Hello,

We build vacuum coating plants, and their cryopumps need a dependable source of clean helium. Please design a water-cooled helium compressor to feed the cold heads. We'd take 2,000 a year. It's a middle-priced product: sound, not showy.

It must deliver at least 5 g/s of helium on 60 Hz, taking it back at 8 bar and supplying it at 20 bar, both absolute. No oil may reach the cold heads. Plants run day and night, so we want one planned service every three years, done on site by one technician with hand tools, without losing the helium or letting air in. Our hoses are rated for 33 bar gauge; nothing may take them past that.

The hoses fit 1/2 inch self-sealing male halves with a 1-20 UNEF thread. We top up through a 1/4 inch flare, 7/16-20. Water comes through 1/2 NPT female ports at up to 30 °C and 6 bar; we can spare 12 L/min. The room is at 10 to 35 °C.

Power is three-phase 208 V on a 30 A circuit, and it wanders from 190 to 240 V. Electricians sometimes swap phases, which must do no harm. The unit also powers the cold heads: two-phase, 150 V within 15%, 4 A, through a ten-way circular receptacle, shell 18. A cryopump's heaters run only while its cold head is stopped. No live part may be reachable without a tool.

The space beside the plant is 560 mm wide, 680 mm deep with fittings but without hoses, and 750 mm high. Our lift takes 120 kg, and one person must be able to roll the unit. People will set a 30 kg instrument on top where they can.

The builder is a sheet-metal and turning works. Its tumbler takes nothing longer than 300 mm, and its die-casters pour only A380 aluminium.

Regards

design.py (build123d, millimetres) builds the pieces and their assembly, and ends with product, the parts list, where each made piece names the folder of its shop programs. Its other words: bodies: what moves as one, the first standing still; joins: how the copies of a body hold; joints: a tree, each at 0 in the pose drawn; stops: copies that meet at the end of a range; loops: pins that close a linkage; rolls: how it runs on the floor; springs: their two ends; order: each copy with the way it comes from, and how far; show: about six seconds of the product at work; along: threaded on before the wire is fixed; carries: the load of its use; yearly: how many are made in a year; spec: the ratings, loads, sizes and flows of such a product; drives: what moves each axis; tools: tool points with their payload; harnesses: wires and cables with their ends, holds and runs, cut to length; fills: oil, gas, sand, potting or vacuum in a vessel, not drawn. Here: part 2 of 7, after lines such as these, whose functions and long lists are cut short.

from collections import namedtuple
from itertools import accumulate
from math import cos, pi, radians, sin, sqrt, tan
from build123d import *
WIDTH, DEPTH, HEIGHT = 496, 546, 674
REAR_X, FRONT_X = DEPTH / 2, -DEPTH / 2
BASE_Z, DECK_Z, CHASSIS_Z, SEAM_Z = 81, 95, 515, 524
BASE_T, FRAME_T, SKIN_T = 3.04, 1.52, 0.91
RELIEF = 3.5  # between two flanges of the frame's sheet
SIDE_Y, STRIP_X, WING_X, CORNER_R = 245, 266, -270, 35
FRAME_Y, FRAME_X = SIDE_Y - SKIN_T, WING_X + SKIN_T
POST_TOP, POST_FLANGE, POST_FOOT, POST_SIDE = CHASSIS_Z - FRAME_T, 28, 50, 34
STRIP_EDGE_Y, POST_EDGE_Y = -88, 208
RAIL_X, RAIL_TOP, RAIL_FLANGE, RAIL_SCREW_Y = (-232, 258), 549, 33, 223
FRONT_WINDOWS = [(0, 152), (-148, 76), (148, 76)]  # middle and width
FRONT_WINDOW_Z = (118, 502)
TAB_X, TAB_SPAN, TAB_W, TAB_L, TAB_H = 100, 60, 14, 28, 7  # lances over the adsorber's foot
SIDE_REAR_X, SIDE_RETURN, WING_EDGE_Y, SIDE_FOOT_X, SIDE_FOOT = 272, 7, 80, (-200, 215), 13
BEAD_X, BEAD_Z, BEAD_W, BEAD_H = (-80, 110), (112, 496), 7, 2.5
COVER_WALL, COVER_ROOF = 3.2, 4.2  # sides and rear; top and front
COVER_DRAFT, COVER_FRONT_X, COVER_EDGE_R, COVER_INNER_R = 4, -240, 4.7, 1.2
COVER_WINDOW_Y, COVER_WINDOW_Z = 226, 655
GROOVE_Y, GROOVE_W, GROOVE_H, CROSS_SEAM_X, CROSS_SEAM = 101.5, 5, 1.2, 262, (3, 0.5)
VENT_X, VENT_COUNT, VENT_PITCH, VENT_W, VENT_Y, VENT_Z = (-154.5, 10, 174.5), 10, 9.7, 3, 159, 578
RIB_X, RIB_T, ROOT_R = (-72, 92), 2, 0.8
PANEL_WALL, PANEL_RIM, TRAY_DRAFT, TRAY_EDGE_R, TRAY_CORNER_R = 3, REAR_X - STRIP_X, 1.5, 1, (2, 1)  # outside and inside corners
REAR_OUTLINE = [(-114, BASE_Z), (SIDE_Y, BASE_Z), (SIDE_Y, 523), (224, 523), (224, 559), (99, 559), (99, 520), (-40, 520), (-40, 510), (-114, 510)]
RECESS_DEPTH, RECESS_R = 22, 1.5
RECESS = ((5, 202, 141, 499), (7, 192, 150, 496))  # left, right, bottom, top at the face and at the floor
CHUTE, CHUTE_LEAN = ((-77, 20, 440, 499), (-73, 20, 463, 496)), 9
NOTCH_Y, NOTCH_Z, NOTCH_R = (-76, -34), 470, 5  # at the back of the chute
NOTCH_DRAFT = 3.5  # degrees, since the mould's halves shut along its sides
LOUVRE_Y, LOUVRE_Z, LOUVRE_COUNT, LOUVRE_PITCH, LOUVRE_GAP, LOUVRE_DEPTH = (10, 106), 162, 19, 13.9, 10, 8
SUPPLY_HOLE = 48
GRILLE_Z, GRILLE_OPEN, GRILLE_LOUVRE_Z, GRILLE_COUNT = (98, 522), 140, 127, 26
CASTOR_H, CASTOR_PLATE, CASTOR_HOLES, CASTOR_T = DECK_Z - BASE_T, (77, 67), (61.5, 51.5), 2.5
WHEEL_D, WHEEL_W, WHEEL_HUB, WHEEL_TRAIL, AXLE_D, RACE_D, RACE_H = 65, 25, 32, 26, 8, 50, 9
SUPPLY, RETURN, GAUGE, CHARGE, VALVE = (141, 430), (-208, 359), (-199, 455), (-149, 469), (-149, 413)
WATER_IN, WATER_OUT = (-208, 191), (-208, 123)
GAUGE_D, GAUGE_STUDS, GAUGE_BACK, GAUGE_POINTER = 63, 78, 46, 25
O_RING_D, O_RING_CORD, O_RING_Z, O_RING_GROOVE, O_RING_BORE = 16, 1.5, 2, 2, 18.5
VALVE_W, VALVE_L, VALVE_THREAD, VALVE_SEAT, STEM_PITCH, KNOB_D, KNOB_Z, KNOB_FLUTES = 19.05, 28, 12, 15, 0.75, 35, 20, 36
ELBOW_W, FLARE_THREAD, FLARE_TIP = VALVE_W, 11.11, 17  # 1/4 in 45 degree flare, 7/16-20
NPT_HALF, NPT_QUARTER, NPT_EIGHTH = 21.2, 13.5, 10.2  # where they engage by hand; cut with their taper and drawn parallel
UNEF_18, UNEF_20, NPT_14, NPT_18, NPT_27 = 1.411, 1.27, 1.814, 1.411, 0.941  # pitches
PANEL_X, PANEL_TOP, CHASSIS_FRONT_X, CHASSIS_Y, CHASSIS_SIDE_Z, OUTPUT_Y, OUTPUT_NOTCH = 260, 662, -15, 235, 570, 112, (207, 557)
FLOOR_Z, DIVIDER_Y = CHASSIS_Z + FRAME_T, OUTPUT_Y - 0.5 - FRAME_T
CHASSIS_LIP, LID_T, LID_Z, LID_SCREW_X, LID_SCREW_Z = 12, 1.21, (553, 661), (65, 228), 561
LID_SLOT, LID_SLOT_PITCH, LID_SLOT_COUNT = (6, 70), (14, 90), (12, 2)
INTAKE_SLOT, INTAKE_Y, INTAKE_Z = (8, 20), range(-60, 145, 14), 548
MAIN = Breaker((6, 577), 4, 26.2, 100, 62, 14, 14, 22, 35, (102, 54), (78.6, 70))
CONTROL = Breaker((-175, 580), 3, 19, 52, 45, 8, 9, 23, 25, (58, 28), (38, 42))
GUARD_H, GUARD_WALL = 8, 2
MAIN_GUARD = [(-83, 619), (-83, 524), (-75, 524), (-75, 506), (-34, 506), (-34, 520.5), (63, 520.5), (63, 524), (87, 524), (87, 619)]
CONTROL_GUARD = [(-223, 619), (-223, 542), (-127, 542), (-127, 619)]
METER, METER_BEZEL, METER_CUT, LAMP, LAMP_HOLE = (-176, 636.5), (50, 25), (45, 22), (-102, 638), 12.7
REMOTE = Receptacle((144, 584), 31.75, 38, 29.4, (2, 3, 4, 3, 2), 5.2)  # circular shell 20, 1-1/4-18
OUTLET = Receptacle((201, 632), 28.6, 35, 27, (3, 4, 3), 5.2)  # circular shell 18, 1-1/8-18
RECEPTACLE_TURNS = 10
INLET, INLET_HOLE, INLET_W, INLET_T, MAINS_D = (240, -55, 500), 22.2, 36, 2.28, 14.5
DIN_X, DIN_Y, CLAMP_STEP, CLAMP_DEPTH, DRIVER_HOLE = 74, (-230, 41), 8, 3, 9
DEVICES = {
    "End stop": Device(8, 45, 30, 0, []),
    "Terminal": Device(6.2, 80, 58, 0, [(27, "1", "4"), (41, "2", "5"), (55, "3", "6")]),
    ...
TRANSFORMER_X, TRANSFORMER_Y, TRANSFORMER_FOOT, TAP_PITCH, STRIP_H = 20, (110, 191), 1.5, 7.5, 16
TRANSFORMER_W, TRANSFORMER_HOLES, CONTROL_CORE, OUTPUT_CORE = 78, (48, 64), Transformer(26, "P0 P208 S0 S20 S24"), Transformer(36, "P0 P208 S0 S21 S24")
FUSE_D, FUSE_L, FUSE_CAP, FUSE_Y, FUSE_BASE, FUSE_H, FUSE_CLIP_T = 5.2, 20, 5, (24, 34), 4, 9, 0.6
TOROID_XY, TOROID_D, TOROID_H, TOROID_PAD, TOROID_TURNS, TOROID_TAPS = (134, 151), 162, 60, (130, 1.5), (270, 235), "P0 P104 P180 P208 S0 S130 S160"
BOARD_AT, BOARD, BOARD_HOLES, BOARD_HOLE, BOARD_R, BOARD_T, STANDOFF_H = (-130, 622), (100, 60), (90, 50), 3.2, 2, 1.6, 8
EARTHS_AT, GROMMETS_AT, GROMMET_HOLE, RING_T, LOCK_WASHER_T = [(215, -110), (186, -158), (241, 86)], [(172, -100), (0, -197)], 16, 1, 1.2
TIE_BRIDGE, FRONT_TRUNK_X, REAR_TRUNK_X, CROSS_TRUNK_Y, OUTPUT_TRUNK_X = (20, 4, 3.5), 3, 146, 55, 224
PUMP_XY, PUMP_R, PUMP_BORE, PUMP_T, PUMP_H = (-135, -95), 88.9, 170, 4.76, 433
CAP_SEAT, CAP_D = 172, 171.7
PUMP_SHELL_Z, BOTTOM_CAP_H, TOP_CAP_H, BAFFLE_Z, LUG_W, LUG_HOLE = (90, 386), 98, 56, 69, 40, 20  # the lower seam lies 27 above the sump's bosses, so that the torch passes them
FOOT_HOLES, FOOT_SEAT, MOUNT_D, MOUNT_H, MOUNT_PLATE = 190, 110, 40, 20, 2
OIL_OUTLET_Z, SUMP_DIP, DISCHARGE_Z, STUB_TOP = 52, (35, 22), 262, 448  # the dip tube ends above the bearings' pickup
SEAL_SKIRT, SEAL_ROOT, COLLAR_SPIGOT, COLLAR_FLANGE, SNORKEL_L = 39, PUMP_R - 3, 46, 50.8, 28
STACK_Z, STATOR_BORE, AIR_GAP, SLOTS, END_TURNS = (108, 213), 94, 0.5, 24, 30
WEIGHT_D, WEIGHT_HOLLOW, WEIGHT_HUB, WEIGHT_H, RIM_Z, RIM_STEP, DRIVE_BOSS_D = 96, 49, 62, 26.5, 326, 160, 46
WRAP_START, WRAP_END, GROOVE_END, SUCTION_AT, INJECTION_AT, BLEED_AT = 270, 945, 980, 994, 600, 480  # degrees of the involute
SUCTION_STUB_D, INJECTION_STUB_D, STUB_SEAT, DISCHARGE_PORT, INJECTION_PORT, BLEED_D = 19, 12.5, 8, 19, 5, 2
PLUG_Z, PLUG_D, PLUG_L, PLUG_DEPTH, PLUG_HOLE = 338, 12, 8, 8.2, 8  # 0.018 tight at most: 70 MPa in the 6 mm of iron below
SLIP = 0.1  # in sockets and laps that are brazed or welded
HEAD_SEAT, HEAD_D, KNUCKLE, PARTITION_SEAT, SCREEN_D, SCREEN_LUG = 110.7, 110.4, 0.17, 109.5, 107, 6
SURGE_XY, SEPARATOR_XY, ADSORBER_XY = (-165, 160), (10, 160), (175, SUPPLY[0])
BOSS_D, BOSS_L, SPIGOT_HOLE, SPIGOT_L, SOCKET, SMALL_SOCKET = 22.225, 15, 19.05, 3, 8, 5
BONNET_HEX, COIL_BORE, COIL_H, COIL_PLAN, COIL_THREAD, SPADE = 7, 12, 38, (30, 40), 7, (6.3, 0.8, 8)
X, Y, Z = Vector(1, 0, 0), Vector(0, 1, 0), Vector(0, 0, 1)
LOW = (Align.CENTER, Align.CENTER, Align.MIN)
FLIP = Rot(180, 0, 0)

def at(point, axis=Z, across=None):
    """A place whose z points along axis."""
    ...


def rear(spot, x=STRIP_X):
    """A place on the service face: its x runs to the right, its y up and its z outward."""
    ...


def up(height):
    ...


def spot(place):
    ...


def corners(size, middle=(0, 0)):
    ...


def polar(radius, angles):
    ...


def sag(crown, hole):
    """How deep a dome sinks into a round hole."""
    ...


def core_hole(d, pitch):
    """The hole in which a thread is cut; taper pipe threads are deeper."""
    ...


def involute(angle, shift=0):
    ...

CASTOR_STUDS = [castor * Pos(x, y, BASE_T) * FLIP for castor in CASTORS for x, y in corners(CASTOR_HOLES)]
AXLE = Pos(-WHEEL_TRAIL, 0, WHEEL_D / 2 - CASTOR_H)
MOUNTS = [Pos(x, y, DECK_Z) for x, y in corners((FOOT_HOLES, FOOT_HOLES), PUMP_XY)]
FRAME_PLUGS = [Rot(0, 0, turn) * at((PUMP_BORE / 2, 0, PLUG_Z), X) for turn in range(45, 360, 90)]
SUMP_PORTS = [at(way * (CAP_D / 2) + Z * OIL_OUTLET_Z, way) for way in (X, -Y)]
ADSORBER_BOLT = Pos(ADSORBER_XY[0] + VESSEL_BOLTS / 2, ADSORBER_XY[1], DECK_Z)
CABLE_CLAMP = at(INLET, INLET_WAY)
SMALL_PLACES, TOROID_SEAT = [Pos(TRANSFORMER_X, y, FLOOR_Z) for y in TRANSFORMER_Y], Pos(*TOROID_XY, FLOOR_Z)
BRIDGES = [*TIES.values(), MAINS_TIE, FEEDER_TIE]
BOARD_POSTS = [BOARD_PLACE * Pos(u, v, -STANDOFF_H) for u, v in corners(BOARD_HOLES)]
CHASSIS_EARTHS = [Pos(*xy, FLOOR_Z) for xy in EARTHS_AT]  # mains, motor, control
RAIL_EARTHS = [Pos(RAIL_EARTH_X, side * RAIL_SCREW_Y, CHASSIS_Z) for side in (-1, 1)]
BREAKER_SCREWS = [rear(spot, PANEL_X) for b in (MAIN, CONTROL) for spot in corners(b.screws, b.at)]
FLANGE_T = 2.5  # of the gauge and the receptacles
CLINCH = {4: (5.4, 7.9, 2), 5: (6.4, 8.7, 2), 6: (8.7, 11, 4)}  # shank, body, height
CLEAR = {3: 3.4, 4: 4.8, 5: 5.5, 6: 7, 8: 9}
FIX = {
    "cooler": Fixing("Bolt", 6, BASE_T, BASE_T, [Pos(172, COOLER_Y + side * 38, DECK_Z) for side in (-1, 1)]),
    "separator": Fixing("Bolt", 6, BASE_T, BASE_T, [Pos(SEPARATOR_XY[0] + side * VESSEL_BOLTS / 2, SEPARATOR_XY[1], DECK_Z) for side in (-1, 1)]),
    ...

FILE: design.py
# ---------------------------------------------------------------- features
def rounded_line(points, radii, closed=False):
    """Lines through the points, with an arc of the given radius at each corner."""
    spans = []
    for k, (b, radius) in enumerate(zip(points, radii)):
        if not radius:
            spans.append((b, None, b))
            continue
        u, v = (points[k - 1] - b).normalized(), (points[(k + 1) % len(points)] - b).normalized()
        half = radians(u.get_angle(v)) / 2
        spans.append((b + u * (radius / tan(half)), b + (u + v).normalized() * (radius / sin(half) - radius), b + v * (radius / tan(half))))
    edges = []
    for span, following in zip(spans, spans[1:] + spans[:closed]):
        if span[1] is not None:
            edges.append(Edge.make_three_point_arc(*span))
        edges.append(Edge.make_line(span[2], following[0]))
    return Wire(edges)


def outline(points):
    """A sketch from its corners, (u, v) or (u, v, radius)."""
    return Face(rounded_line([Vector(*p[:2]) for p in points], [p[2] if len(p) > 2 else 0 for p in points], closed=True))


def oblong(u0, u1, v0, v1, radius=0):
    return outline([(u0, v0, radius), (u1, v0, radius), (u1, v1, radius), (u0, v1, radius)])


def inset(points, by):
    """A square-cornered outline, drawn anticlockwise, moved inward."""
    spots = [Vector(p) for p in points]
    return [tuple(b + Z.cross((b - a).normalized() + (c - b).normalized()) * by)[:2] for a, b, c in zip(spots[-1:] + spots, spots, spots[1:] + spots)]


def folded(points, thickness):
    """The section of a sheet that lies to the left of the points. Bends have an inside radius of one thickness, or the point's third number."""
    spots, near, far = [Vector(*p[:2]) for p in points], [], []
    ways = [(b - a).normalized() for a, b in zip(spots, spots[1:])]
    for point, spot, u, v in zip(points, spots, ways[:1] + ways, ways + ways[-1:]):
        turn, inside = u.cross(v).Z, point[2] if len(point) > 2 else thickness
        other = spot + Z.cross(u + v) * (thickness / (1 + u.dot(v)))
        radii = (0, 0) if abs(turn) < 1e-6 else (inside + thickness, inside) if turn > 0 else (inside, inside + thickness)
        near.append((spot.X, spot.Y, radii[0]))
        far.append((other.X, other.Y, radii[1]))
    return outline(near + far[::-1])


def prism(axis, sketch, start, end, mode=Mode.ADD):
    """Extrudes a sketch along an axis. It is drawn in y and z for X, in x and z for Y, in x and y for Z."""
    plane = Plane.YZ if axis is X else Plane.XZ if axis is Y else Plane.XY
    extrude(Pos(axis * start) * (plane * sketch), amount=end - start, dir=axis, mode=mode)


def block(x0, x1, y0, y1, z0, z1, radius=0, mode=Mode.ADD):
    prism(Z, oblong(x0, x1, y0, y1, radius), z0, z1, mode)


def pad(size, z0, z1, radius=0, mode=Mode.ADD):
    block(-size[0] / 2, size[0] / 2, -size[1] / 2, size[1] / 2, z0, z1, radius, mode)


def drafted(first, z0, second, z1):
    """A solid with straight sides between two sketches."""
    return Solid.make_loft([(up(z0) * first).outer_wire(), (up(z1) * second).outer_wire()], ruled=True)


def turned(profile, mode=Mode.ADD):
    """Revolves corners (diameter, z) or (diameter, z, radius) about z."""
    revolve(Plane.XZ * outline([(p[0] / 2, *p[1:]) for p in profile]), Axis.Z, mode=mode)


def ring(outside, bore, z0, z1, mode=Mode.ADD):
    turned([(bore, z0), (outside, z0), (outside, z1), (bore, z1)], mode)


def hexagon(flats, z0, z1):
    """A hexagon with chamfered corners."""
    tip, edge = flats / sqrt(3), 0.05 * flats
    bar = Solid.extrude(up(z0) * outline(polar(tip, range(0, 360, 60))), Z * (z1 - z0))
    blank = outline([(0, z0), (0.49 * flats, z0), (1.02 * tip, z0 + edge), (1.02 * tip, z1 - edge), (0.49 * flats, z1), (0, z1)])
    add(bar & Solid.revolve(Plane.XZ * blank, 360, Axis.Z))


def rods(d, places, z0, z1, mode=Mode.ADD):
    """A cylinder at each place, from z0 to z1 along the place's own z."""
    with Locations(*places), Locations(up(z0)):
        Cylinder(d / 2, z1 - z0, align=LOW, mode=mode)


def drill(d, places, z0=-5, z1=5):
    rods(d, places, z0, z1, Mode.SUBTRACT)


def m4_holes(places, depths):
    """Blind; the depths of thread and hole."""
    for d, depth in zip((4, core_hole(4, 0.7)), depths):
        drill(d, places, -depth, 0)


def nut_holes(*keys):
    for key in keys:
        drill(CLINCH[FIX[key].d][0], FIX[key].places)


def screw_holes(*keys, own=Location()):
    for key in keys:
        drill(CLEAR[FIX[key].d], [own.inverse() * place for place in FIX[key].places], -0.5, FIX[key].grip + 0.5)


def blended(solid, root):
    """Adds a feature to a moulded wall whose face lies at z = root, with a fillet round its foot."""
    add(solid)
    foot = edges(Select.LAST).filter_by(Plane.XY).filter_by_position(Axis.Z, root - 0.01, root + 0.01)
    fillet([edge for edge in edges() if edge in foot], ROOT_R)


def louvres(u0, u1, first, count, face):
    """A bank of blades that fall outward at 45 degrees, sunk behind a wall whose outside is at z = face."""
    sill, last = first + LOUVRE_GAP - LOUVRE_PITCH, first + (count - 1) * LOUVRE_PITCH + LOUVRE_GAP + 2.5
    blended(drafted(oblong(u0 - 2.5, u1 + 2.5, sill, last, RECESS_R), face, oblong(u0 - 2.2, u1 + 2.2, sill + LOUVRE_DEPTH, last - 2, RECESS_R), face - LOUVRE_DEPTH), face - PANEL_WALL)
    slot = drafted(oblong(u0, u1, 0, LOUVRE_GAP, ROOT_R), face, oblong(u0 + 0.2, u1 - 0.2, LOUVRE_DEPTH, LOUVRE_DEPTH + LOUVRE_GAP, ROOT_R), face - LOUVRE_DEPTH)
    with Locations(*[(0, first + k * LOUVRE_PITCH) for k in range(count)]):
        add(slot, mode=Mode.SUBTRACT)


def dished(d, thickness, height):
    """A torispherical head with its apex on the origin, open toward +z."""
    reach, lift = d / 2 - KNUCKLE * d, KNUCKLE * d + sag(d - KNUCKLE * d, d - 2 * KNUCKLE * d)
    slant, edges = Vector(reach, lift - d).normalized(), []
    for wall in (0, thickness):
        crown = [Vector(0, d) + way.normalized() * (d - wall) for way in (-Y, slant - Y, slant)]
        knuckle = [Vector(reach, lift) + way.normalized() * (KNUCKLE * d - wall) for way in (slant, slant + X, X)]
        edges += [Edge.make_three_point_arc(*crown), Edge.make_three_point_arc(*knuckle), Edge.make_line(knuckle[2], (d / 2 - wall, height))]
    edges += [Edge.make_line((0, 0), (0, thickness)), Edge.make_line((d / 2, height), (d / 2 - thickness, height))]
    revolve(Plane.XZ * Face(Wire.combine(edges)[0]), Axis.Z)


# ---------------------------------------------------------------- frame and covers; the folded pieces share the cabinet's axes
def make_base():
    under, bend, mitre, tip = DECK_Z - BASE_T, 2 * BASE_T, BASE_T / 2 * tan(pi / 8), TAB_X + TAB_L - TAB_H * (sqrt(2) - 1)
    lance = [(TAB_X - mitre, under), (TAB_X + mitre, under), (TAB_X + mitre + TAB_H, under + TAB_H), (tip, under + TAB_H),
             (tip, DECK_Z + TAB_H), (TAB_X - mitre + TAB_H, DECK_Z + TAB_H), (TAB_X - mitre, DECK_Z)]
    with BuildPart() as base:
        prism(X, folded([(SIDE_Y, BASE_Z), (SIDE_Y, DECK_Z), (-SIDE_Y, DECK_Z), (-SIDE_Y, BASE_Z)], BASE_T), WING_X + CORNER_R, STRIP_X - bend - 1)
        prism(Y, folded([(STRIP_X, BASE_Z), (STRIP_X, DECK_Z), (0, DECK_Z)], BASE_T), bend + 1 - SIDE_Y, SIDE_Y - bend - 1)
        prism(Y, folded([(0, DECK_Z), (WING_X, DECK_Z), (WING_X, BASE_Z)], BASE_T), CORNER_R - SIDE_Y, SIDE_Y - CORNER_R)
        block(WING_X + bend + 1, 0, bend + 1 - SIDE_Y, SIDE_Y - bend - 1, under, DECK_Z, CORNER_R - bend - 2)
        for side in (-1, 1):  # lances that trap the adsorber's foot
            y = ADSORBER_XY[1] + side * TAB_SPAN / 2
            block(TAB_X, TAB_X + TAB_L, y - TAB_W / 2, y + TAB_W / 2, under, DECK_Z, mode=Mode.SUBTRACT)
            prism(Y, outline(lance), y - TAB_W / 2, y + TAB_W / 2)
        drill(6, CASTOR_STUDS)
        nut_holes("cooler", "separator", "surge tank", "strip foot", "post foot", "front foot")
        drill(CLEAR[6], [ADSORBER_BOLT])
        drill(CLEAR[8], MOUNTS)
    return base.part


def upright(side, edge):
    """A rear upright: its face, a foot, a top flange and a flange along the side panel."""
    prism(Y, folded([(STRIP_X - POST_FOOT, DECK_Z), (STRIP_X, DECK_Z), (STRIP_X, POST_TOP), (STRIP_X - POST_FLANGE, POST_TOP)], FRAME_T), *sorted((edge, side * (FRAME_Y - RELIEF))))
    prism(Z, folded([(STRIP_X, edge), (STRIP_X, side * FRAME_Y), (STRIP_X - POST_SIDE, side * FRAME_Y)][::side], FRAME_T), DECK_Z + RELIEF, POST_TOP - RELIEF)
    nut_holes("rail rear", "sides", "rear panel")


def make_service_strip():
    with BuildPart() as strip:
        upright(-1, STRIP_EDGE_Y)
        for spot, d in ((RETURN, O_RING_BORE), (GAUGE, GAUGE_D), (CHARGE, FLARE_THREAD), (VALVE, VALVE_THREAD), (WATER_IN, O_RING_BORE), (WATER_OUT, O_RING_BORE)):
            drill(round(d + 0.6, 1), [rear(spot)])
        screw_holes("strip foot")
    return strip.part


def make_rear_post():
    with BuildPart() as post:
        upright(1, POST_EDGE_Y)
        screw_holes("post foot")
    return post.part


def make_front_frame():
    half, shelf = SIDE_Y - CORNER_R - 2, RAIL_X[0] + 17
    with BuildPart() as frame:
        prism(Y, folded([(RAIL_X[0] - 2, POST_TOP), (FRAME_X, POST_TOP), (FRAME_X, DECK_Z), (FRAME_X + 20, DECK_Z)], FRAME_T), -half, half)
        for side in (-1, 1):  # ears under the side rails
            block(FRAME_X + 20, shelf, *sorted((side * (half - 25), side * (RAIL_SCREW_Y + 11))), POST_TOP - FRAME_T, POST_TOP, 4)
        for y, width in FRONT_WINDOWS:
            prism(X, oblong(y - width / 2, y + width / 2, *FRONT_WINDOW_Z, 6), FRAME_X, FRAME_X + FRAME_T, Mode.SUBTRACT)
        drill(MOUNT_D + 3, MOUNTS)
        nut_holes("rail front", "grille")
        screw_holes("front foot")
    return frame.part


def side_rail():
    prism(X, folded([(-FRAME_Y, RAIL_TOP), (-FRAME_Y, POST_TOP), (RAIL_FLANGE - FRAME_Y, POST_TOP)], FRAME_T), *RAIL_X)
    nut_holes("top cover")
    drill(5, RAIL_EARTHS)
    screw_holes("rail front", "rail rear")


def make_left_rail():
    with BuildPart() as rail:
        side_rail()
        nut_holes("chassis")
        screw_holes("hanger")
    return rail.part


def make_right_rail():
    with BuildPart() as rail:
        side_rail()
        mirror(about=Plane.XZ, mode=Mode.REPLACE)
        nut_holes("chassis")
        drill(CLEAR[8], FIX["transformers"].places)
    return rail.part


def side_panel(*rear_edge):
    """On the left; it curls round the front corner to the grille."""
    plan = [(WING_X, -WING_EDGE_Y), (WING_X, -SIDE_Y, CORNER_R - SKIN_T), *rear_edge]
    half, low, high = BEAD_W / 2, *BEAD_Z
    bead = drafted(oblong(-half - BEAD_H, half + BEAD_H, low - BEAD_H, high + BEAD_H, half + BEAD_H - 0.5), 0, oblong(-half, half, low, high, half - 0.5), -BEAD_H)
    with BuildPart() as panel:
        prism(Z, folded(plan, SKIN_T), DECK_Z + 0.5, SEAM_Z - 1)
        block(SIDE_FOOT_X[0] - 1.5, SIDE_FOOT_X[1] + 1.5, -SIDE_Y, -FRAME_Y, DECK_Z, DECK_Z + 3, mode=Mode.SUBTRACT)
        prism(X, folded([(-SIDE_Y, DECK_Z + 5), (-SIDE_Y, DECK_Z), (SIDE_FOOT - SIDE_Y, DECK_Z)], SKIN_T), *SIDE_FOOT_X)
        for y, mode in ((-FRAME_Y, Mode.ADD), (-SIDE_Y, Mode.SUBTRACT)):
            with Locations(*[at((x, y, 0), -Y) for x in BEAD_X]):
                add(bead, mode=mode)
        screw_holes("sides", "grille")
    return panel.part


def make_left_panel():
    return side_panel((SIDE_REAR_X, -SIDE_Y), (SIDE_REAR_X, SIDE_RETURN - SIDE_Y))


def make_right_panel():
    """It ends behind the rear panel."""
    left = side_panel((STRIP_X - 0.5, -SIDE_Y))
    with BuildPart() as panel:
        mirror(left, Plane.XZ)
    return panel.part


TOP_COVER, REAR_PANEL, GRILLE, GUARD = up(SEAM_Z), rear((0, 0), REAR_X), at((FRONT_X, 0, 0), -X, -Y), rear((0, 0), PANEL_X)


def cover_body(wall=0, roof=0):
    """The top cover's outside, or with its walls the room under it. Its front corners open from the top edge to the side panels' radius."""
    def plan(front, draft, radius):
        x, y = REAR_X - draft - wall, WIDTH / 2 - draft - wall
        return outline([(front + roof, -y, radius - roof), (x, -y, 5.5 - wall), (x, y, 5.5 - wall), (front + roof, y, radius - roof)])

    lean = (COVER_FRONT_X - FRONT_X) / (HEIGHT - SEAM_Z)
    body = drafted(plan(FRONT_X, 0, CORNER_R + 3), 0, plan(COVER_FRONT_X - lean * roof, COVER_DRAFT, 6), HEIGHT - SEAM_Z - roof)
    return body.fillet(COVER_INNER_R if wall else COVER_EDGE_R, body.edges().group_by(Axis.Z)[-1])


def cover_window():
    sill = COVER_WINDOW_Z - SEAM_Z
    return outline([(-COVER_WINDOW_Y - 0.1, -1), (COVER_WINDOW_Y + 0.1, -1), (COVER_WINDOW_Y - 1.1, sill, 5), (1.1 - COVER_WINDOW_Y, sill, 5)])


def vent_slot():
    """Runs over the top and down the right side, and narrows toward the inside."""
    top, half, deep = HEIGHT - SEAM_Z, WIDTH / 2, COVER_ROOF + 0.5
    sill, shoulder = VENT_Z - SEAM_Z, half - COVER_DRAFT
    flank = half - COVER_DRAFT * sill / top
    stations = [((VENT_Y, top + 0.2), (VENT_Y + 0.2, top - deep)), ((shoulder + 0.2, top + 0.2), (shoulder - deep, top - deep)), ((flank + 0.2, sill), (flank - deep, sill + 0.2))]
    return Solid.make_loft([Wire.make_polygon([(-VENT_W / 2, *out), (VENT_W / 2, *out), (VENT_W / 2 - 0.2, *inside), (0.2 - VENT_W / 2, *inside)]) for out, inside in stations], ruled=True)


def make_top_cover():
    top, half = HEIGHT - SEAM_Z, WIDTH / 2
    ceiling, rib_z = top - COVER_ROOF, PANEL_TOP - SEAM_Z
    outside, room, slot = cover_body(), cover_body(COVER_WALL, COVER_ROOF), vent_slot()

    def rib(u):
        flank = [(RIB_T / 2 - 0.2, rib_z, 0), (RIB_T / 2, ceiling, ROOT_R), (RIB_T, ceiling, 0), (RIB_T, ceiling + 0.5, 0)]
        return outline([(u + side * out, z, radius) for side in (1, -1) for out, z, radius in flank[::side]])

    with BuildPart() as cover:
        add(outside)
        add(room, mode=Mode.SUBTRACT)
        for x in RIB_X:
            prism(Y, rib(x), COVER_DRAFT + 2 - half, half - COVER_DRAFT - 2)
        for side in (-1, 1):
            y, jamb = side * GROOVE_Y, side * COVER_WINDOW_Y
            prism(X, rib(y), COVER_FRONT_X + 1, REAR_X - COVER_DRAFT - 2)
            prism(X, outline([(y - GROOVE_W / 2, top), (y - GROOVE_W / 2 + 1, top - GROOVE_H, ROOT_R), (y + GROOVE_W / 2 - 1, top - GROOVE_H, ROOT_R), (y + GROOVE_W / 2, top)]), FRONT_X, REAR_X, Mode.SUBTRACT)
            add(drafted(oblong(PANEL_X + 3.2, REAR_X - 2, *sorted((jamb, jamb + side * 1.5))), 0, oblong(PANEL_X + 0.5, REAR_X - COVER_DRAFT - 2, *sorted((jamb - side * 1.3, jamb + side * 2.8))), ceiling + 1))
        seam = [(CROSS_SEAM_X - CROSS_SEAM[0] / 2, top), (CROSS_SEAM_X, top - CROSS_SEAM[1], ROOT_R), (CROSS_SEAM_X + CROSS_SEAM[0] / 2, top)]
        prism(Y, outline(seam), -GROOVE_Y, GROOVE_Y, Mode.SUBTRACT)
        prism(X, cover_window(), PANEL_X, REAR_X + 1, Mode.SUBTRACT)
        with Locations(*[Pos(x, 0) * Rot(0, 0, turn) for x in VENT_X for turn in (0, 180)]), GridLocations(VENT_PITCH, 0, VENT_COUNT, 1):
            add(slot, mode=Mode.SUBTRACT)
        screw_holes("top cover", own=TOP_COVER)
    return cover.part


def tray(edge, face, depth, wall, key, own):
    """A moulded cover whose face lies at z = face, with a drafted rim, and a boss under each screw."""
    spots = [Vector(corner) for corner in edge]
    notches = [(b - a).cross(c - b).Z < 0 for a, b, c in zip(spots[-1:] + spots, spots, spots[1:] + spots)]
    for skin, radius, radii, mode in ((0, TRAY_EDGE_R, TRAY_CORNER_R, Mode.ADD), (wall, wall / 4, TRAY_CORNER_R[::-1], Mode.SUBTRACT)):
        rim = outline([(*corner, radii[notch]) for corner, notch in zip(inset(edge, skin), notches)])
        body = Solid.extrude_taper(up(face - depth) * rim, Z * (depth - skin), TRAY_DRAFT)
        add(body.fillet(radius, body.edges().group_by(Axis.Z)[-1]), mode=mode)
    post = outline([(0, 0), (4.3, 0), (4.5, depth - wall, ROOT_R), (5.5, depth - wall), (5.5, depth - 1), (0, depth - 1)])
    with Locations(*[own.inverse() * place for place in FIX[key].places]):
        add(Solid.revolve(Plane.XZ * post, 360, Axis.Z))
        Cone(CLEAR[4] / 2 + 0.1, CLEAR[4] / 2, depth, align=LOW, mode=Mode.SUBTRACT)


def hollow(sizes, wall, lean=0):
    """A recess of the rear panel, grown by a wall."""
    slope = (sizes[1][2] - sizes[0][2]) / RECESS_DEPTH
    sill = wall * sqrt(1 + slope**2)
    mouth, floor = (outline([(left - wall + slant, low - drop), (right + wall, low - drop), (right + wall, high + wall), (left - wall, high + wall)])
                    for (left, right, low, high), drop in zip(sizes, (sill - slope * wall / 3, sill - slope * wall))
                    for slant in [lean * (high + wall - low + drop) / (sizes[0][3] - sizes[0][2])])
    return drafted(mouth, -wall / 3, floor, -RECESS_DEPTH - wall)


def recesses(wall):
    body = (hollow(RECESS, wall) + hollow(CHUTE, wall, CHUTE_LEAN)).solid()
    mouth = body.edges().group_by(Axis.Z)[-1]
    return body.fillet(RECESS_R, [edge for edge in body.edges() if edge not in mouth])


def cable_notch():
    depth = RECESS_DEPTH + PANEL_WALL
    mouth, back = (oblong(NOTCH_Y[0] - by, NOTCH_Y[1] + by, NOTCH_Z - by, SEAM_Z + NOTCH_R + by, NOTCH_R) for by in (depth * tan(radians(NOTCH_DRAFT)), 0))
    return drafted(mouth, 0, back, -depth)

def chute_relief():
    """Behind the face, the chute's side wall ends where it runs into the notch."""
    plan = oblong(CHUTE[0][0] - 2 * PANEL_WALL, INLET[1], NOTCH_Z + NOTCH_R, CHUTE[0][3] + 2 * PANEL_WALL)
    return Solid.extrude(up(-PANEL_WALL) * plan, -Z * (RECESS_DEPTH + 1))


def make_rear_panel():
    with BuildPart() as panel:
        tray(REAR_OUTLINE, 0, PANEL_RIM, PANEL_WALL, "rear panel", REAR_PANEL)
        blended(recesses(PANEL_WALL), -PANEL_WALL)
        add(recesses(0), mode=Mode.SUBTRACT)
        louvres(*LOUVRE_Y, LOUVRE_Z, LOUVRE_COUNT, -RECESS_DEPTH)
        add(cable_notch(), mode=Mode.SUBTRACT)
        add(chute_relief(), mode=Mode.SUBTRACT)
        drill(SUPPLY_HOLE, [(*SUPPLY, -RECESS_DEPTH)])
    return panel.part


def make_front_grille():
    with BuildPart() as grille:
        block(-GROOVE_Y, GROOVE_Y, *GRILLE_Z, -PANEL_WALL, 0, 5)
        chamfer(grille.edges().group_by(Axis.Z)[-1], 1.5)
        louvres(-GRILLE_OPEN / 2, GRILLE_OPEN / 2, GRILLE_LOUVRE_Z, GRILLE_COUNT, 0)
        screw_holes("grille", own=GRILLE)
    return grille.part


def make_castor_plate():
    neck = -CASTOR_T - RACE_H - CASTOR_T - 0.2
    with BuildPart() as plate:
        pad(CASTOR_PLATE, -CASTOR_T, 0, 6)
        drill(CLEAR[6], corners(CASTOR_HOLES))
        turned([(0, -CASTOR_T), (36, -CASTOR_T), (46, -CASTOR_T - 4.4), (10, -CASTOR_T - 4.4), (10, neck), (15, neck), (10, neck - 2.4), (0, neck - 2.4)])
    return plate.part


def make_castor_fork():
    top, axle, half = -CASTOR_T - RACE_H, AXLE.position.Z, WHEEL_HUB / 2 + CASTOR_T
    with BuildPart() as fork:
        prism(X, folded([(half, axle - 12), (half, top), (-half, top), (-half, axle - 12)], CASTOR_T), -WHEEL_D, WHEEL_D)
        cheek = [(-RACE_D / 2, top), (-WHEEL_TRAIL - 12, axle - 10, 8), (-WHEEL_TRAIL + 6, axle - 10, 8), (RACE_D / 2, top - RACE_H), (RACE_D / 2, top)]
        prism(Y, outline(cheek), -half, half, Mode.INTERSECT)
        turned([(0, top), (RACE_D, top), (RACE_D - 4, top + RACE_H / 2), (0, top + RACE_H / 2)])
        drill(10.2, [up(top)])
        rods(AXLE_D, [AXLE * Rot(90, 0, 0)], -half, half)
        rods(13, [AXLE * Rot(side * 90, 0, 0) for side in (-1, 1)], half, half + 5)
    return fork.part


def make_castor_wheel():
    hub, tread = WHEEL_HUB / 2 - 0.2, WHEEL_W / 2
    half = [(AXLE_D + 0.2, hub), (18, hub), (18, 5), (WHEEL_D - 20, 5), (WHEEL_D - 18, tread), (WHEEL_D, tread, 4)]
    with BuildPart() as wheel:
        turned(half + [(p[0], -p[1], *p[2:]) for p in half[::-1]])
    return wheel.part


# ---------------------------------------------------------------- electrical chassis
def window(spot, size, radius=0):
    return oblong(spot[0] - size[0] / 2, spot[0] + size[0] / 2, spot[1] - size[1] / 2, spot[1] + size[1] / 2, radius)


def make_chassis():
    half, lip, (length, width, height) = CHASSIS_Y - RELIEF, CHASSIS_LIP, TIE_BRIDGE
    arch = [(-length / 2, 0), (height - length / 2, height), (length / 2 - height, height), (length / 2, 0)]
    with BuildPart() as bridge:
        prism(Y, outline(arch + [(u, v - FRAME_T) for u, v in arch[::-1]]), -width / 2, width / 2)
    with BuildPart() as chassis:
        prism(X, folded([(-CHASSIS_Y, CHASSIS_SIDE_Z), (-CHASSIS_Y, CHASSIS_Z), (CHASSIS_Y, CHASSIS_Z), (CHASSIS_Y, CHASSIS_SIDE_Z)], FRAME_T), CHASSIS_FRONT_X + RELIEF, PANEL_X - RELIEF)
        prism(Y, folded([(CHASSIS_FRONT_X - lip, PANEL_TOP - FRAME_T), (CHASSIS_FRONT_X, PANEL_TOP - FRAME_T), (CHASSIS_FRONT_X, CHASSIS_Z), (DIN_X, CHASSIS_Z)], FRAME_T), -half, half)
        prism(Y, folded([(DIN_X, CHASSIS_Z), (PANEL_X, CHASSIS_Z), (PANEL_X, PANEL_TOP), (PANEL_X - lip, PANEL_TOP)], FRAME_T), -half, DIVIDER_Y)
        for spot, size in ((MAIN.at, MAIN.window), (CONTROL.at, CONTROL.window), (METER, METER_CUT)):
            prism(X, window(spot, size), PANEL_X - FRAME_T, PANEL_X, Mode.SUBTRACT)
        prism(Z, window((INLET[0] - 14, INLET[1]), (42, INLET_W), 8), CHASSIS_Z, FLOOR_Z, Mode.SUBTRACT)  # way for the mains
        for y in INTAKE_Y:  # air for the transformers
            prism(X, window((y, INTAKE_Z), INTAKE_SLOT), CHASSIS_FRONT_X, CHASSIS_FRONT_X + FRAME_T, Mode.SUBTRACT)
        drill(LAMP_HOLE, [rear(LAMP, PANEL_X)])
        drill(CLEAR[3], BREAKER_SCREWS)
        drill(4.2, BOARD_POSTS)
        drill(5, CHASSIS_EARTHS)
        drill(CLEAR[8], [TOROID_SEAT])
        drill(DRIVER_HOLE, [(PANEL_X - MAIN.depth + CLAMP_STEP / 2, MAIN.at[0] + u, FLOOR_Z) for u in poles(MAIN)])  # under the main breaker's load screws
        with Locations(*BRIDGES):
            Box(length, width, 2 * FRAME_T, mode=Mode.SUBTRACT)
            add(bridge.part)
        drill(GROMMET_HOLE, [(*spot, FLOOR_Z) for spot in GROMMETS_AT])
        nut_holes("output", "chassis clip", "din rail", "transformers", "lid", "main guard", "control guard")
        screw_holes("rail rear", "chassis", "inlet")
    return chassis.part


def make_chassis_lid():  # it shuts the live parts off from the top cover's vents; its own slots lie under the closed middle
    (low, top), half, front, back = LID_Z, CHASSIS_Y + LID_T, CHASSIS_FRONT_X + 2, PANEL_X - CHASSIS_LIP - 0.5
    with BuildPart() as lid:
        prism(X, folded([(half, low), (half, top), (-half, top), (-half, low)], LID_T), front, back)
        for side in (-1, 1):
            prism(Y, oblong(CHASSIS_FRONT_X - 5, PANEL_X - 2, low, top - RELIEF, 3), *sorted((side * CHASSIS_Y, side * half)))
        with BuildSketch(Plane.XY.offset(top)), Locations(((front + back) / 2, 0)), GridLocations(*LID_SLOT_PITCH, *LID_SLOT_COUNT):
            SlotOverall(*LID_SLOT[::-1], rotation=90)
        extrude(amount=-LID_T, mode=Mode.SUBTRACT)
        screw_holes("lid")
    return lid.part


def make_panel_divider():
    """Its edge shows between the chassis and the output panel."""
    with BuildPart() as divider:
        block(0, CHASSIS_LIP, 0, PANEL_TOP - FLOOR_Z, 0, FRAME_T)
    return divider.part


def make_output_panel():
    with BuildPart() as panel:
        prism(Y, folded([(PANEL_X - 42, FLOOR_Z), (PANEL_X, FLOOR_Z), (PANEL_X, CHASSIS_SIDE_Z)], FRAME_T), OUTPUT_Y + 0.5, OUTPUT_NOTCH[0])
        prism(Y, folded([(PANEL_X, OUTPUT_NOTCH[1]), (PANEL_X, PANEL_TOP), (PANEL_X - 8, PANEL_TOP)], FRAME_T), OUTPUT_Y + 0.5, CHASSIS_Y - RELIEF)
        for receptacle in (REMOTE, OUTLET):
            drill(round(receptacle.thread + 0.8, 1), [rear(receptacle.at, PANEL_X)])
        screw_holes("output")
    return panel.part


def make_inlet_bracket():
    x, y, z = INLET
    knee, under = (x - 15, z - 15), CHASSIS_Z - INLET_T
    shoulder = knee[0] - (under - knee[1])
    with BuildPart() as bracket:
        prism(Y, folded([(shoulder - 20, under), (shoulder, under), knee, (x + 13, z + 13)], INLET_T), y - INLET_W / 2, y + INLET_W / 2)
        drill(INLET_HOLE, [CABLE_CLAMP], -3, 1)
        nut_holes("inlet")
    return bracket.part


def make_main_guard():
    with BuildPart() as guard:
        tray(MAIN_GUARD, GUARD_H, GUARD_H, GUARD_WALL, "main guard", GUARD)
        prism(Z, window(MAIN.at, MAIN.window, ROOT_R), 0, GUARD_H, Mode.SUBTRACT)
    return guard.part


def make_control_guard():
    (y, z), (width, height), reach = CONTROL.at, CONTROL.window, 7
    left, right, brow = y - width / 2, y + width / 2, z + height / 2
    with BuildPart() as guard:
        tray(CONTROL_GUARD, GUARD_H, GUARD_H, GUARD_WALL, "control guard", GUARD)
        blended(drafted(oblong(left - 3, right + 3, brow - 12, brow + 3), GUARD_H, oblong(left - 2.7, right + 2.7, brow - 3, brow + 2.7), GUARD_H + reach), GUARD_H)  # hood over the raised handles
        add(drafted(window(CONTROL.at, CONTROL.window, ROOT_R), 0, window(CONTROL.at, (width + 0.6, height + 0.6), ROOT_R), GUARD_H + reach), mode=Mode.SUBTRACT)
    return guard.part


LEVER_W, LEVER_T, TIE_D, TIE_END, POLE_BOSS, RIVET_D, RIVET_HEAD = 7, 5, 7, 4.5, (15, 1.5), 2.4, (5, 1)


def poles(breaker):
    return [(k - (breaker.poles - 1) / 2) * breaker.pitch for k in range(breaker.poles)]


def breaker_terminals(breaker):
    """On its back: line above, load below."""
    return {f"{name}{n}": at((u, side * 0.35 * breaker.height, -breaker.depth), -Z) for name, side in (("L", 1), ("T", -1)) for n, u in enumerate(poles(breaker), 1)}


def tabs(places, size=SPADE):
    with Locations(*places):
        Box(*size, align=LOW)


def screw_clamps(places, size, reach):
    """A wire entry at each place, and its screw's head in a well, reach along the place's y."""
    wells = [place * at((0, reach, -CLAMP_STEP / 2), Y) for place in places]
    with Locations(*places):
        Box(size, size, 2 * CLAMP_DEPTH, mode=Mode.SUBTRACT)
    drill(size - 1, wells, -1.5, 0)
    with Locations(*wells):
        Box(size - 1.6, 0.7, 4.6, mode=Mode.SUBTRACT)


def breaker_case(breaker, proud=0):
    """Origin on the panel's face. The ends of the slots stop the handles."""
    width, throw, far = breaker.poles * breaker.pitch, radians(breaker.throw), 2 * breaker.lever
    root = -breaker.pivot - LEVER_T / 2 / sin(throw)
    with BuildPart() as case:
        pad((width + 1.5, breaker.height), -breaker.depth, -FRAME_T, 1)
        if proud:
            pad((breaker.window[0] - 1, breaker.window[1] - 1), -FRAME_T, proud, 1)
            rods(POLE_BOSS[0], [(u, 0) for u in poles(breaker)], proud, proud + POLE_BOSS[1])
        for u in poles(breaker):
            prism(X, outline([(0, root), (far * tan(throw), root + far), (-far * tan(throw), root + far)]), u - LEVER_W / 2 - 0.2, u + LEVER_W / 2 + 0.2, Mode.SUBTRACT)
            drill(2 * breaker.drum + 0.4, [at((u, 0, -breaker.pivot), X)], -LEVER_W / 2 - 0.2, LEVER_W / 2 + 0.2)
        for u in poles(breaker)[1:]:  # seams between the poles
            block(u - breaker.pitch / 2 - 0.3, u - breaker.pitch / 2 + 0.3, -breaker.height, breaker.height, (proud or -FRAME_T) - 0.6, proud, mode=Mode.SUBTRACT)
        drill(3.1, [at((0, 0, -breaker.pivot), X)], 2 - width / 2, width / 2 - 2)
        drill(3, corners(breaker.screws), -FRAME_T - 7, 0)
        if breaker is MAIN:
            screw_clamps([place * Rot(0, 0, 180 * ("L" in pin)) for pin, place in breaker_terminals(MAIN).items()], 7, 0.15 * MAIN.height)
        else:
            tabs(breaker_terminals(breaker).values())
    return case.part


def breaker_handle(breaker, tied):
    """Origin on the pivot, levers along z."""
    width = breaker.poles * breaker.pitch
    with BuildPart() as handle:
        rods(3, [at((0, 0, 0), X)], 2.2 - width / 2, width / 2 - 2.2)
        for u in poles(breaker):
            rods(2 * breaker.drum, [at((u, 0, 0), X)], -LEVER_W / 2, LEVER_W / 2)
            prism(X, oblong(-LEVER_T / 2, LEVER_T / 2, 0, breaker.lever + (4 if tied else 0), 1), u - LEVER_W / 2, u + LEVER_W / 2)
        rods(6 if tied else TIE_D, *tie_span(breaker), Mode.ADD if tied else Mode.SUBTRACT)
        if tied:
            drill(RIVET_D, *tie_span(breaker))
    return handle.part


def tie_span(breaker, beyond=0):
    """The axis through the levers' ends, and where the tie begins and ends."""
    half = poles(breaker)[-1] + TIE_END + beyond
    return [at((0, 0, breaker.lever), X)], -half, half


def tie_rivet(breaker):
    with BuildPart() as rivet:
        rods(RIVET_HEAD[0], *tie_span(breaker, RIVET_HEAD[1]))
        fillet(rivet.edges().filter_by(GeomType.CIRCLE), 0.8)
        drill(TIE_D, *tie_span(breaker))
        rods(RIVET_D, *tie_span(breaker))
    return rivet.part


def make_main_breaker():
    """A collar round its handles reaches up to the guard."""
    case = breaker_case(MAIN)
    outside, inside = (window((0, 0), [side - less for side in MAIN.window], 1) for less in (0.6, 3))
    with BuildPart() as breaker:
        add(case)
        prism(Z, outside - inside, -FRAME_T, GUARD_H - GUARD_WALL - 0.2)
    return breaker.part


def make_main_handle():
    return breaker_handle(MAIN, True)


def make_control_breaker():
    return breaker_case(CONTROL, 4)


def make_control_handle():
    return breaker_handle(CONTROL, False)


def make_control_tie_bar():
    """The handles' ends and the spacers between them meet in seams."""
    seams = [u + side * TIE_END for u in poles(CONTROL) for side in (-1, 1)][1:-1]
    with BuildPart() as bar:
        rods(TIE_D, *tie_span(CONTROL))
        chamfer(bar.edges().filter_by(GeomType.CIRCLE), 0.6)
        for d, mode in ((TIE_D + 1, Mode.SUBTRACT), (TIE_D - 0.6, Mode.ADD)):
            rods(d, [at((u, 0, CONTROL.lever), X) for u in seams], -0.2, 0.2, mode)
        drill(RIVET_D, *tie_span(CONTROL))
    return bar.part


def make_main_rivet():
    return tie_rivet(MAIN)


def make_control_rivet():
    return tie_rivet(CONTROL)


METER_DEPTH, LAMP_DEPTH = 35, 28
METER_TABS, LAMP_TABS = [at((side * 10, 0, -METER_DEPTH), -Z) for side in (-1, 1)], [at((side * 3, 0, -LAMP_DEPTH), -Z, Y) for side in (-1, 1)]


def make_hour_meter():
    width, height = METER_CUT[0] - 0.2, METER_CUT[1] - 0.2
    with BuildPart() as meter:
        pad(METER_BEZEL, 0, 3.5, 1)
        pad((26, 7), 2.5, 3.5, 1, Mode.SUBTRACT)  # counter window
        pad((width, height), -METER_DEPTH, 0)
        for side in (-1, 1):  # spring catches
            edge = side * width / 2
            prism(Y, outline([(edge, -FRAME_T), (edge + side * 0.7, -FRAME_T), (edge, -9)]), -4, 4)
            block(*sorted((edge - side, edge - side * 2.2)), -height, height, -16, -0.5, mode=Mode.SUBTRACT)
        tabs(METER_TABS)
    return meter.part


def make_lamp():
    body = LAMP_HOLE - 0.2
    with BuildPart() as lamp:
        pad((16.5, 16.5), 0, 3, 1)
        turned([(0, 0), (body, 0), (body, -FRAME_T), (body + 1.2, -FRAME_T), (body, -8), (body, -LAMP_DEPTH), (0, -LAMP_DEPTH)])
        for side in (-1, 1):
            block(*sorted((side * 4, side * 5)), -body, body, -14, -0.5, mode=Mode.SUBTRACT)
        tabs(LAMP_TABS)
    return lamp.part


def make_lamp_lens():
    with BuildPart() as lens:
        pad((11.5, 11.5), 3, 6.5, 1.2)
        fillet(lens.edges().group_by(Axis.Z)[-1], 1)
    return lens.part


def stud_holes(spots):
    """In a flange behind a panel, for M3 weld studs."""
    drill(3.2, spots)
    drill(4.7, spots, -FRAME_T - 1.1, 0)


def receptacle_shell(receptacle):
    d, back = receptacle.thread, -FRAME_T - FLANGE_T
    vees = [(d - k % 2 * UNEF_18 / 4, (1 + k / 2) * UNEF_18) for k in range(2 * RECEPTACLE_TURNS + 1)]  # the thread as shallow rings
    with BuildPart() as shell:
        pad((receptacle.flange, receptacle.flange), back, -FRAME_T, 3)
        turned([(0, -14), (d - 4, -14), (d - 4, back), (d, back), *vees, (d, 16.2), (d - 1.6, 17), (0, 17)])
        turned([(0, -14), (d - 7, -14), (d - 7, 2), (d - 3.5, 2), (d - 3.5, 17), (0, 17)], Mode.SUBTRACT)
        block(-0.8, 0.8, d / 2 - 3.2, d / 2 - 1, 2, 16)  # key
        stud_holes(corners((receptacle.studs, receptacle.studs)))
    return shell.part


def contacts(receptacle):
    """The ends of the solder cups, by their letters."""
    rows, pitch = receptacle.rows, receptacle.pitch
    spots = [((k - (count - 1) / 2) * pitch, ((len(rows) - 1) / 2 - row) * pitch * 0.9) for row, count in enumerate(rows) for k in range(count)]
    return {letter: at((*spot, -18), -Z) for letter, spot in zip("ABCDEFGHIJKLMN", spots)}


def receptacle_insert(receptacle):
    with BuildPart() as insert:
        ring(receptacle.thread - 7, 0, -14, 16)
        rods(2.6, contacts(receptacle).values(), -4, 0)
        drill(2, contacts(receptacle).values(), -34, -24)
    return insert.part


def make_remote_shell():
    return receptacle_shell(REMOTE)


def make_remote_insert():
    return receptacle_insert(REMOTE)


def make_outlet_shell():
    return receptacle_shell(OUTLET)


def make_outlet_insert():
    return receptacle_insert(OUTLET)


def make_cable_clamp():
    screws = [at((side * 14.5, 0, 24), Y) for side in (-1, 1)]
    with BuildPart() as clamp:
        turned([(0, -9), (NPT_HALF, -9), (NPT_HALF, 0), (26, 0), (26, 3), (21, 3), (21, 18), (19, 18), (19, 29), (0, 29)])
        prism(Y, oblong(-20, 20, 18.5, 29.5, 5), -3, 0)
        prism(Y, oblong(-20, 20, 18.5, 29.5, 5), 5, 6.5)  # saddle
        rods(4, screws, -6, 6.5)
        rods(8, screws, 6.5, 9)
        with Locations(*[screw * up(9) for screw in screws]):
            Box(5, 1, 3, mode=Mode.SUBTRACT)
            Box(1, 5, 3, mode=Mode.SUBTRACT)
        turned([(0, -9), (17, -9), (17, 17), (MAINS_D, 19), (MAINS_D, 30), (0, 30)], Mode.SUBTRACT)
    return clamp.part


def make_clamp_nut():
    return nut(NPT_HALF, 25, 3)


def make_din_rail():
    half = [(12.5, 1), (12.5, 7.5), (17.5, 7.5), (17.5, 6.5), (13.5, 6.5), (13.5, 0)]
    with BuildPart() as rail:
        prism(Y, outline(half + [(-u, v) for u, v in half[::-1]]), *DIN_Y)
        screw_holes("din rail", own=Pos(DIN_X, 0, FLOOR_Z))
    return rail.part


def in_row(names, pitch):
    pins = names.split()
    return [(pin, (k - (len(pins) - 1) / 2) * pitch) for k, pin in enumerate(pins)]


def device_clamps(name):
    device = DEVICES[name]
    return {pin: at((u, side * (device.height / 2 - k * CLAMP_STEP), z), Y * side, -X * side)
            for k, (z, *rows) in enumerate(device.levels) for side, row in zip((-1, 1), rows) for pin, u in in_row(row, device.pitch)}


def rail_device(name):
    """A stepped case for the 35 x 7.5 rail, which runs along x with its back on z = 0."""
    width, height, depth, pitch, levels = DEVICES[name]
    with BuildPart() as case:
        for k, top in enumerate([*(level[0] + 7 for level in levels), depth + 7.5]):
            pad((width, height - 2 * k * CLAMP_STEP), 4, top)
        pad((width, 32), 0, 7.5, mode=Mode.SUBTRACT)
        pad((width, 35.2), 6.3, 7.5, mode=Mode.SUBTRACT)
        if levels:
            screw_clamps(device_clamps(name).values(), 7 if pitch > 10 else 4.6, 7)
    return case.part


def make_end_stop():
    return rail_device("End stop")


def make_terminal():
    return rail_device("Terminal")


def make_fuse_terminal():
    return rail_device("Fuse terminal")


def make_relay():
    return rail_device("Relay")


def make_slim_relay():
    return rail_device("Slim relay")


def make_phase_monitor():
    return rail_device("Phase monitor")


def make_timer():
    return rail_device("Timer")


def make_contactor():
    return rail_device("Contactor")


def make_overload_relay():
    return rail_device("Overload relay")


def tap_clamps(names, x, z):
    return {pin: at((x, u, z + STRIP_H - 7), X) for pin, u in in_row(names, TAP_PITCH)}


CORE_TOP_Z = TRANSFORMER_FOOT + 5 * TRANSFORMER_W / 6
CONTROL_TAPS, OUTPUT_TAPS = (tap_clamps(core.taps, 11 - core.stack / 2, CORE_TOP_Z) for core in (CONTROL_CORE, OUTPUT_CORE))
DRIVE_TAPS = tap_clamps(TOROID_TAPS, TOROID_D / 2 + 10, TOROID_H / 2)
FUSES = [at((0, side * y, CORE_TOP_Z + FUSE_H), X) for side in (-1, 1) for y in FUSE_Y]  # the primary's two leads, then the two taps


def terminal_strip(taps, depth):
    face, _, z = spot(taps["P0"])
    block(face - depth, face, -len(taps) * TAP_PITCH / 2, len(taps) * TAP_PITCH / 2, z + 7 - STRIP_H, z + 7)
    screw_clamps(taps.values(), 4.6, 7)


def fused_transformer(stack, taps):
    """An EI core that stands on a foot, with its coil. On top a terminal strip and a fuse block, whose clips lie between the windings and the clamps."""
    leg, clip = TRANSFORMER_W / 6, FUSE_D / 2 + FUSE_CLIP_T
    with BuildPart() as unit:
        pad((TRANSFORMER_HOLES[0] + 14, TRANSFORMER_W), 0, TRANSFORMER_FOOT, 3)
        pad((stack, TRANSFORMER_W), TRANSFORMER_FOOT, CORE_TOP_Z)
        prism(X, oblong(-1.9 * leg, 1.9 * leg, leg + 2, 4 * leg + 1, 6), -stack / 2 - leg, stack / 2 + leg)
        pad((FUSE_L + 4, TRANSFORMER_W), CORE_TOP_Z, CORE_TOP_Z + FUSE_BASE)
        for x, y, z in (spot(fuse * up(side * ((FUSE_L - FUSE_CAP) / 2 + FUSE_CLIP_T))) for fuse in FUSES for side in (-1, 1)):
            block(x - FUSE_CAP / 2, x + FUSE_CAP / 2, y - clip, y + clip, CORE_TOP_Z + FUSE_BASE, z + 1.5)  # each clip has an end stop
        drill(FUSE_D, FUSES, -FUSE_L / 2, FUSE_L / 2)
        terminal_strip(taps, 11)
        drill(CLEAR[4], corners(TRANSFORMER_HOLES))
    return unit.part


def make_control_transformer():
    return fused_transformer(CONTROL_CORE.stack, CONTROL_TAPS)


def make_output_transformer():
    return fused_transformer(OUTPUT_CORE.stack, OUTPUT_TAPS)


def cartridge():  # 5 x 20, IEC 60127
    half = [(0, FUSE_L / 2), (FUSE_D, FUSE_L / 2), (FUSE_D, FUSE_L / 2 - FUSE_CAP), (FUSE_D - 0.6, FUSE_L / 2 - FUSE_CAP)]
    with BuildPart() as fuse:
        turned(half + [(d, -z) for d, z in half[::-1]])
    return fuse.part


def make_control_fuse():
    return cartridge()


def make_output_fuse():
    return cartridge()


def make_drive_transformer():
    """A toroid whose middle is potted round the hole for its bolt."""
    with BuildPart() as unit:
        turned([(CLEAR[8], 0), (TOROID_D, 0, 12), (TOROID_D, TOROID_H, 12), (CLEAR[8], TOROID_H)])
        terminal_strip(DRIVE_TAPS, 17)
    return unit.part


def make_transformer_pad():
    return washer(CLEAR[8], *TOROID_PAD)


def make_voltage_board():
    with BuildPart() as board:
        pad(BOARD, 0, BOARD_T, BOARD_R)
        drill(BOARD_HOLE, corners(BOARD_HOLES))
    return board.part


def make_grommet():
    with BuildPart() as grommet:
        turned([(12, 2), (21, 2, 1), (21, 0), (GROMMET_HOLE, 0), (GROMMET_HOLE, -1.5), (18.4, -1.5), (15.5, -4.5), (12, -4.5)])
    return grommet.part


# ---------------------------------------------------------------- scroll pump
SHELL_L, STATOR_STOP, FRAME_STOP, PORT_Z = (z - PUMP_SHELL_Z[0] for z in (PUMP_SHELL_Z[1], STACK_Z[1], RIM_Z, DISCHARGE_Z))
CAP_STOPS = [z - PUMP_SHELL_Z[0] for z in (BOTTOM_CAP_H, PUMP_H - TOP_CAP_H)]
SHELL_SEATS = [[(CAP_SEAT + 1, mouth), (CAP_SEAT, mouth + lead), (CAP_SEAT, cap), (PUMP_BORE + 0.4, cap), (PUMP_BORE, cap + lead), (PUMP_BORE, stop), (2 * (PUMP_R - PUMP_T), stop)]
               for mouth, lead, cap, stop in zip((0, SHELL_L), (1, -1), CAP_STOPS, (STATOR_STOP, FRAME_STOP))]
SHELL_PORTS = [(X, SPIGOT_HOLE), (-Y, COLLAR_SPIGOT + 2 * SLIP)]
PLUG_HOLES = [up(-PUMP_SHELL_Z[0]) * plug * up(PUMP_R - PUMP_BORE / 2) for plug in FRAME_PLUGS]


def make_pump_shell():
    """Bored from both ends, with a step for each cap; the band between stops stator and bearing frame. Each weld hole lies over a wider plug of the frame."""
    with BuildPart() as shell:
        turned([(2 * PUMP_R, SHELL_L), (2 * PUMP_R, 0), *SHELL_SEATS[0], *SHELL_SEATS[1][::-1]])
        for way, d in SHELL_PORTS:
            drill(d, [at((0, 0, PORT_Z), way)], 0, PUMP_R + 1)
        drill(PLUG_HOLE, PLUG_HOLES, -2 * PUMP_T, 1)
    return shell.part


def make_bottom_cap():
    with BuildPart() as cap:
        dished(CAP_D, PUMP_T, BOTTOM_CAP_H)
        drill(SPIGOT_HOLE, SUMP_PORTS, -2 * PUMP_T, 1)
    return cap.part


CAP_HOLES = [(FLIP * Pos(involute(angle)), d + 2 * SLIP) for angle, d in ((SUCTION_AT, SUCTION_STUB_D), (INJECTION_AT, INJECTION_STUB_D))]


def make_top_cap():
    with BuildPart() as cap:
        dished(CAP_D, PUMP_T, TOP_CAP_H)
        for place, d in CAP_HOLES:
            drill(d, [place], -TOP_CAP_H, 0)
    return cap.part


def make_lifting_lug():
    """It stands along y on the crown of the top cap, whose apex is the origin."""
    crown, eye = CAP_D, LUG_W / 2
    with BuildPart() as lug:
        with BuildSketch():
            SlotCenterToCenter(2 * eye, LUG_W, rotation=90)
            with Locations((0, -crown)):
                Circle(crown, mode=Mode.SUBTRACT)
            with Locations((0, eye)):
                Circle(LUG_HOLE / 2, mode=Mode.SUBTRACT)
        extrude(amount=PUMP_T)
    return lug.part


def make_sump_baffle():
    """It keeps the rotor's wind off the oil."""
    with BuildPart() as baffle:
        ring(CAP_D - 2 * PUMP_T - 2 * SLIP, 16, 0, FRAME_T)
        drill(10, polar(68, range(15, 360, 30)))
    return baffle.part
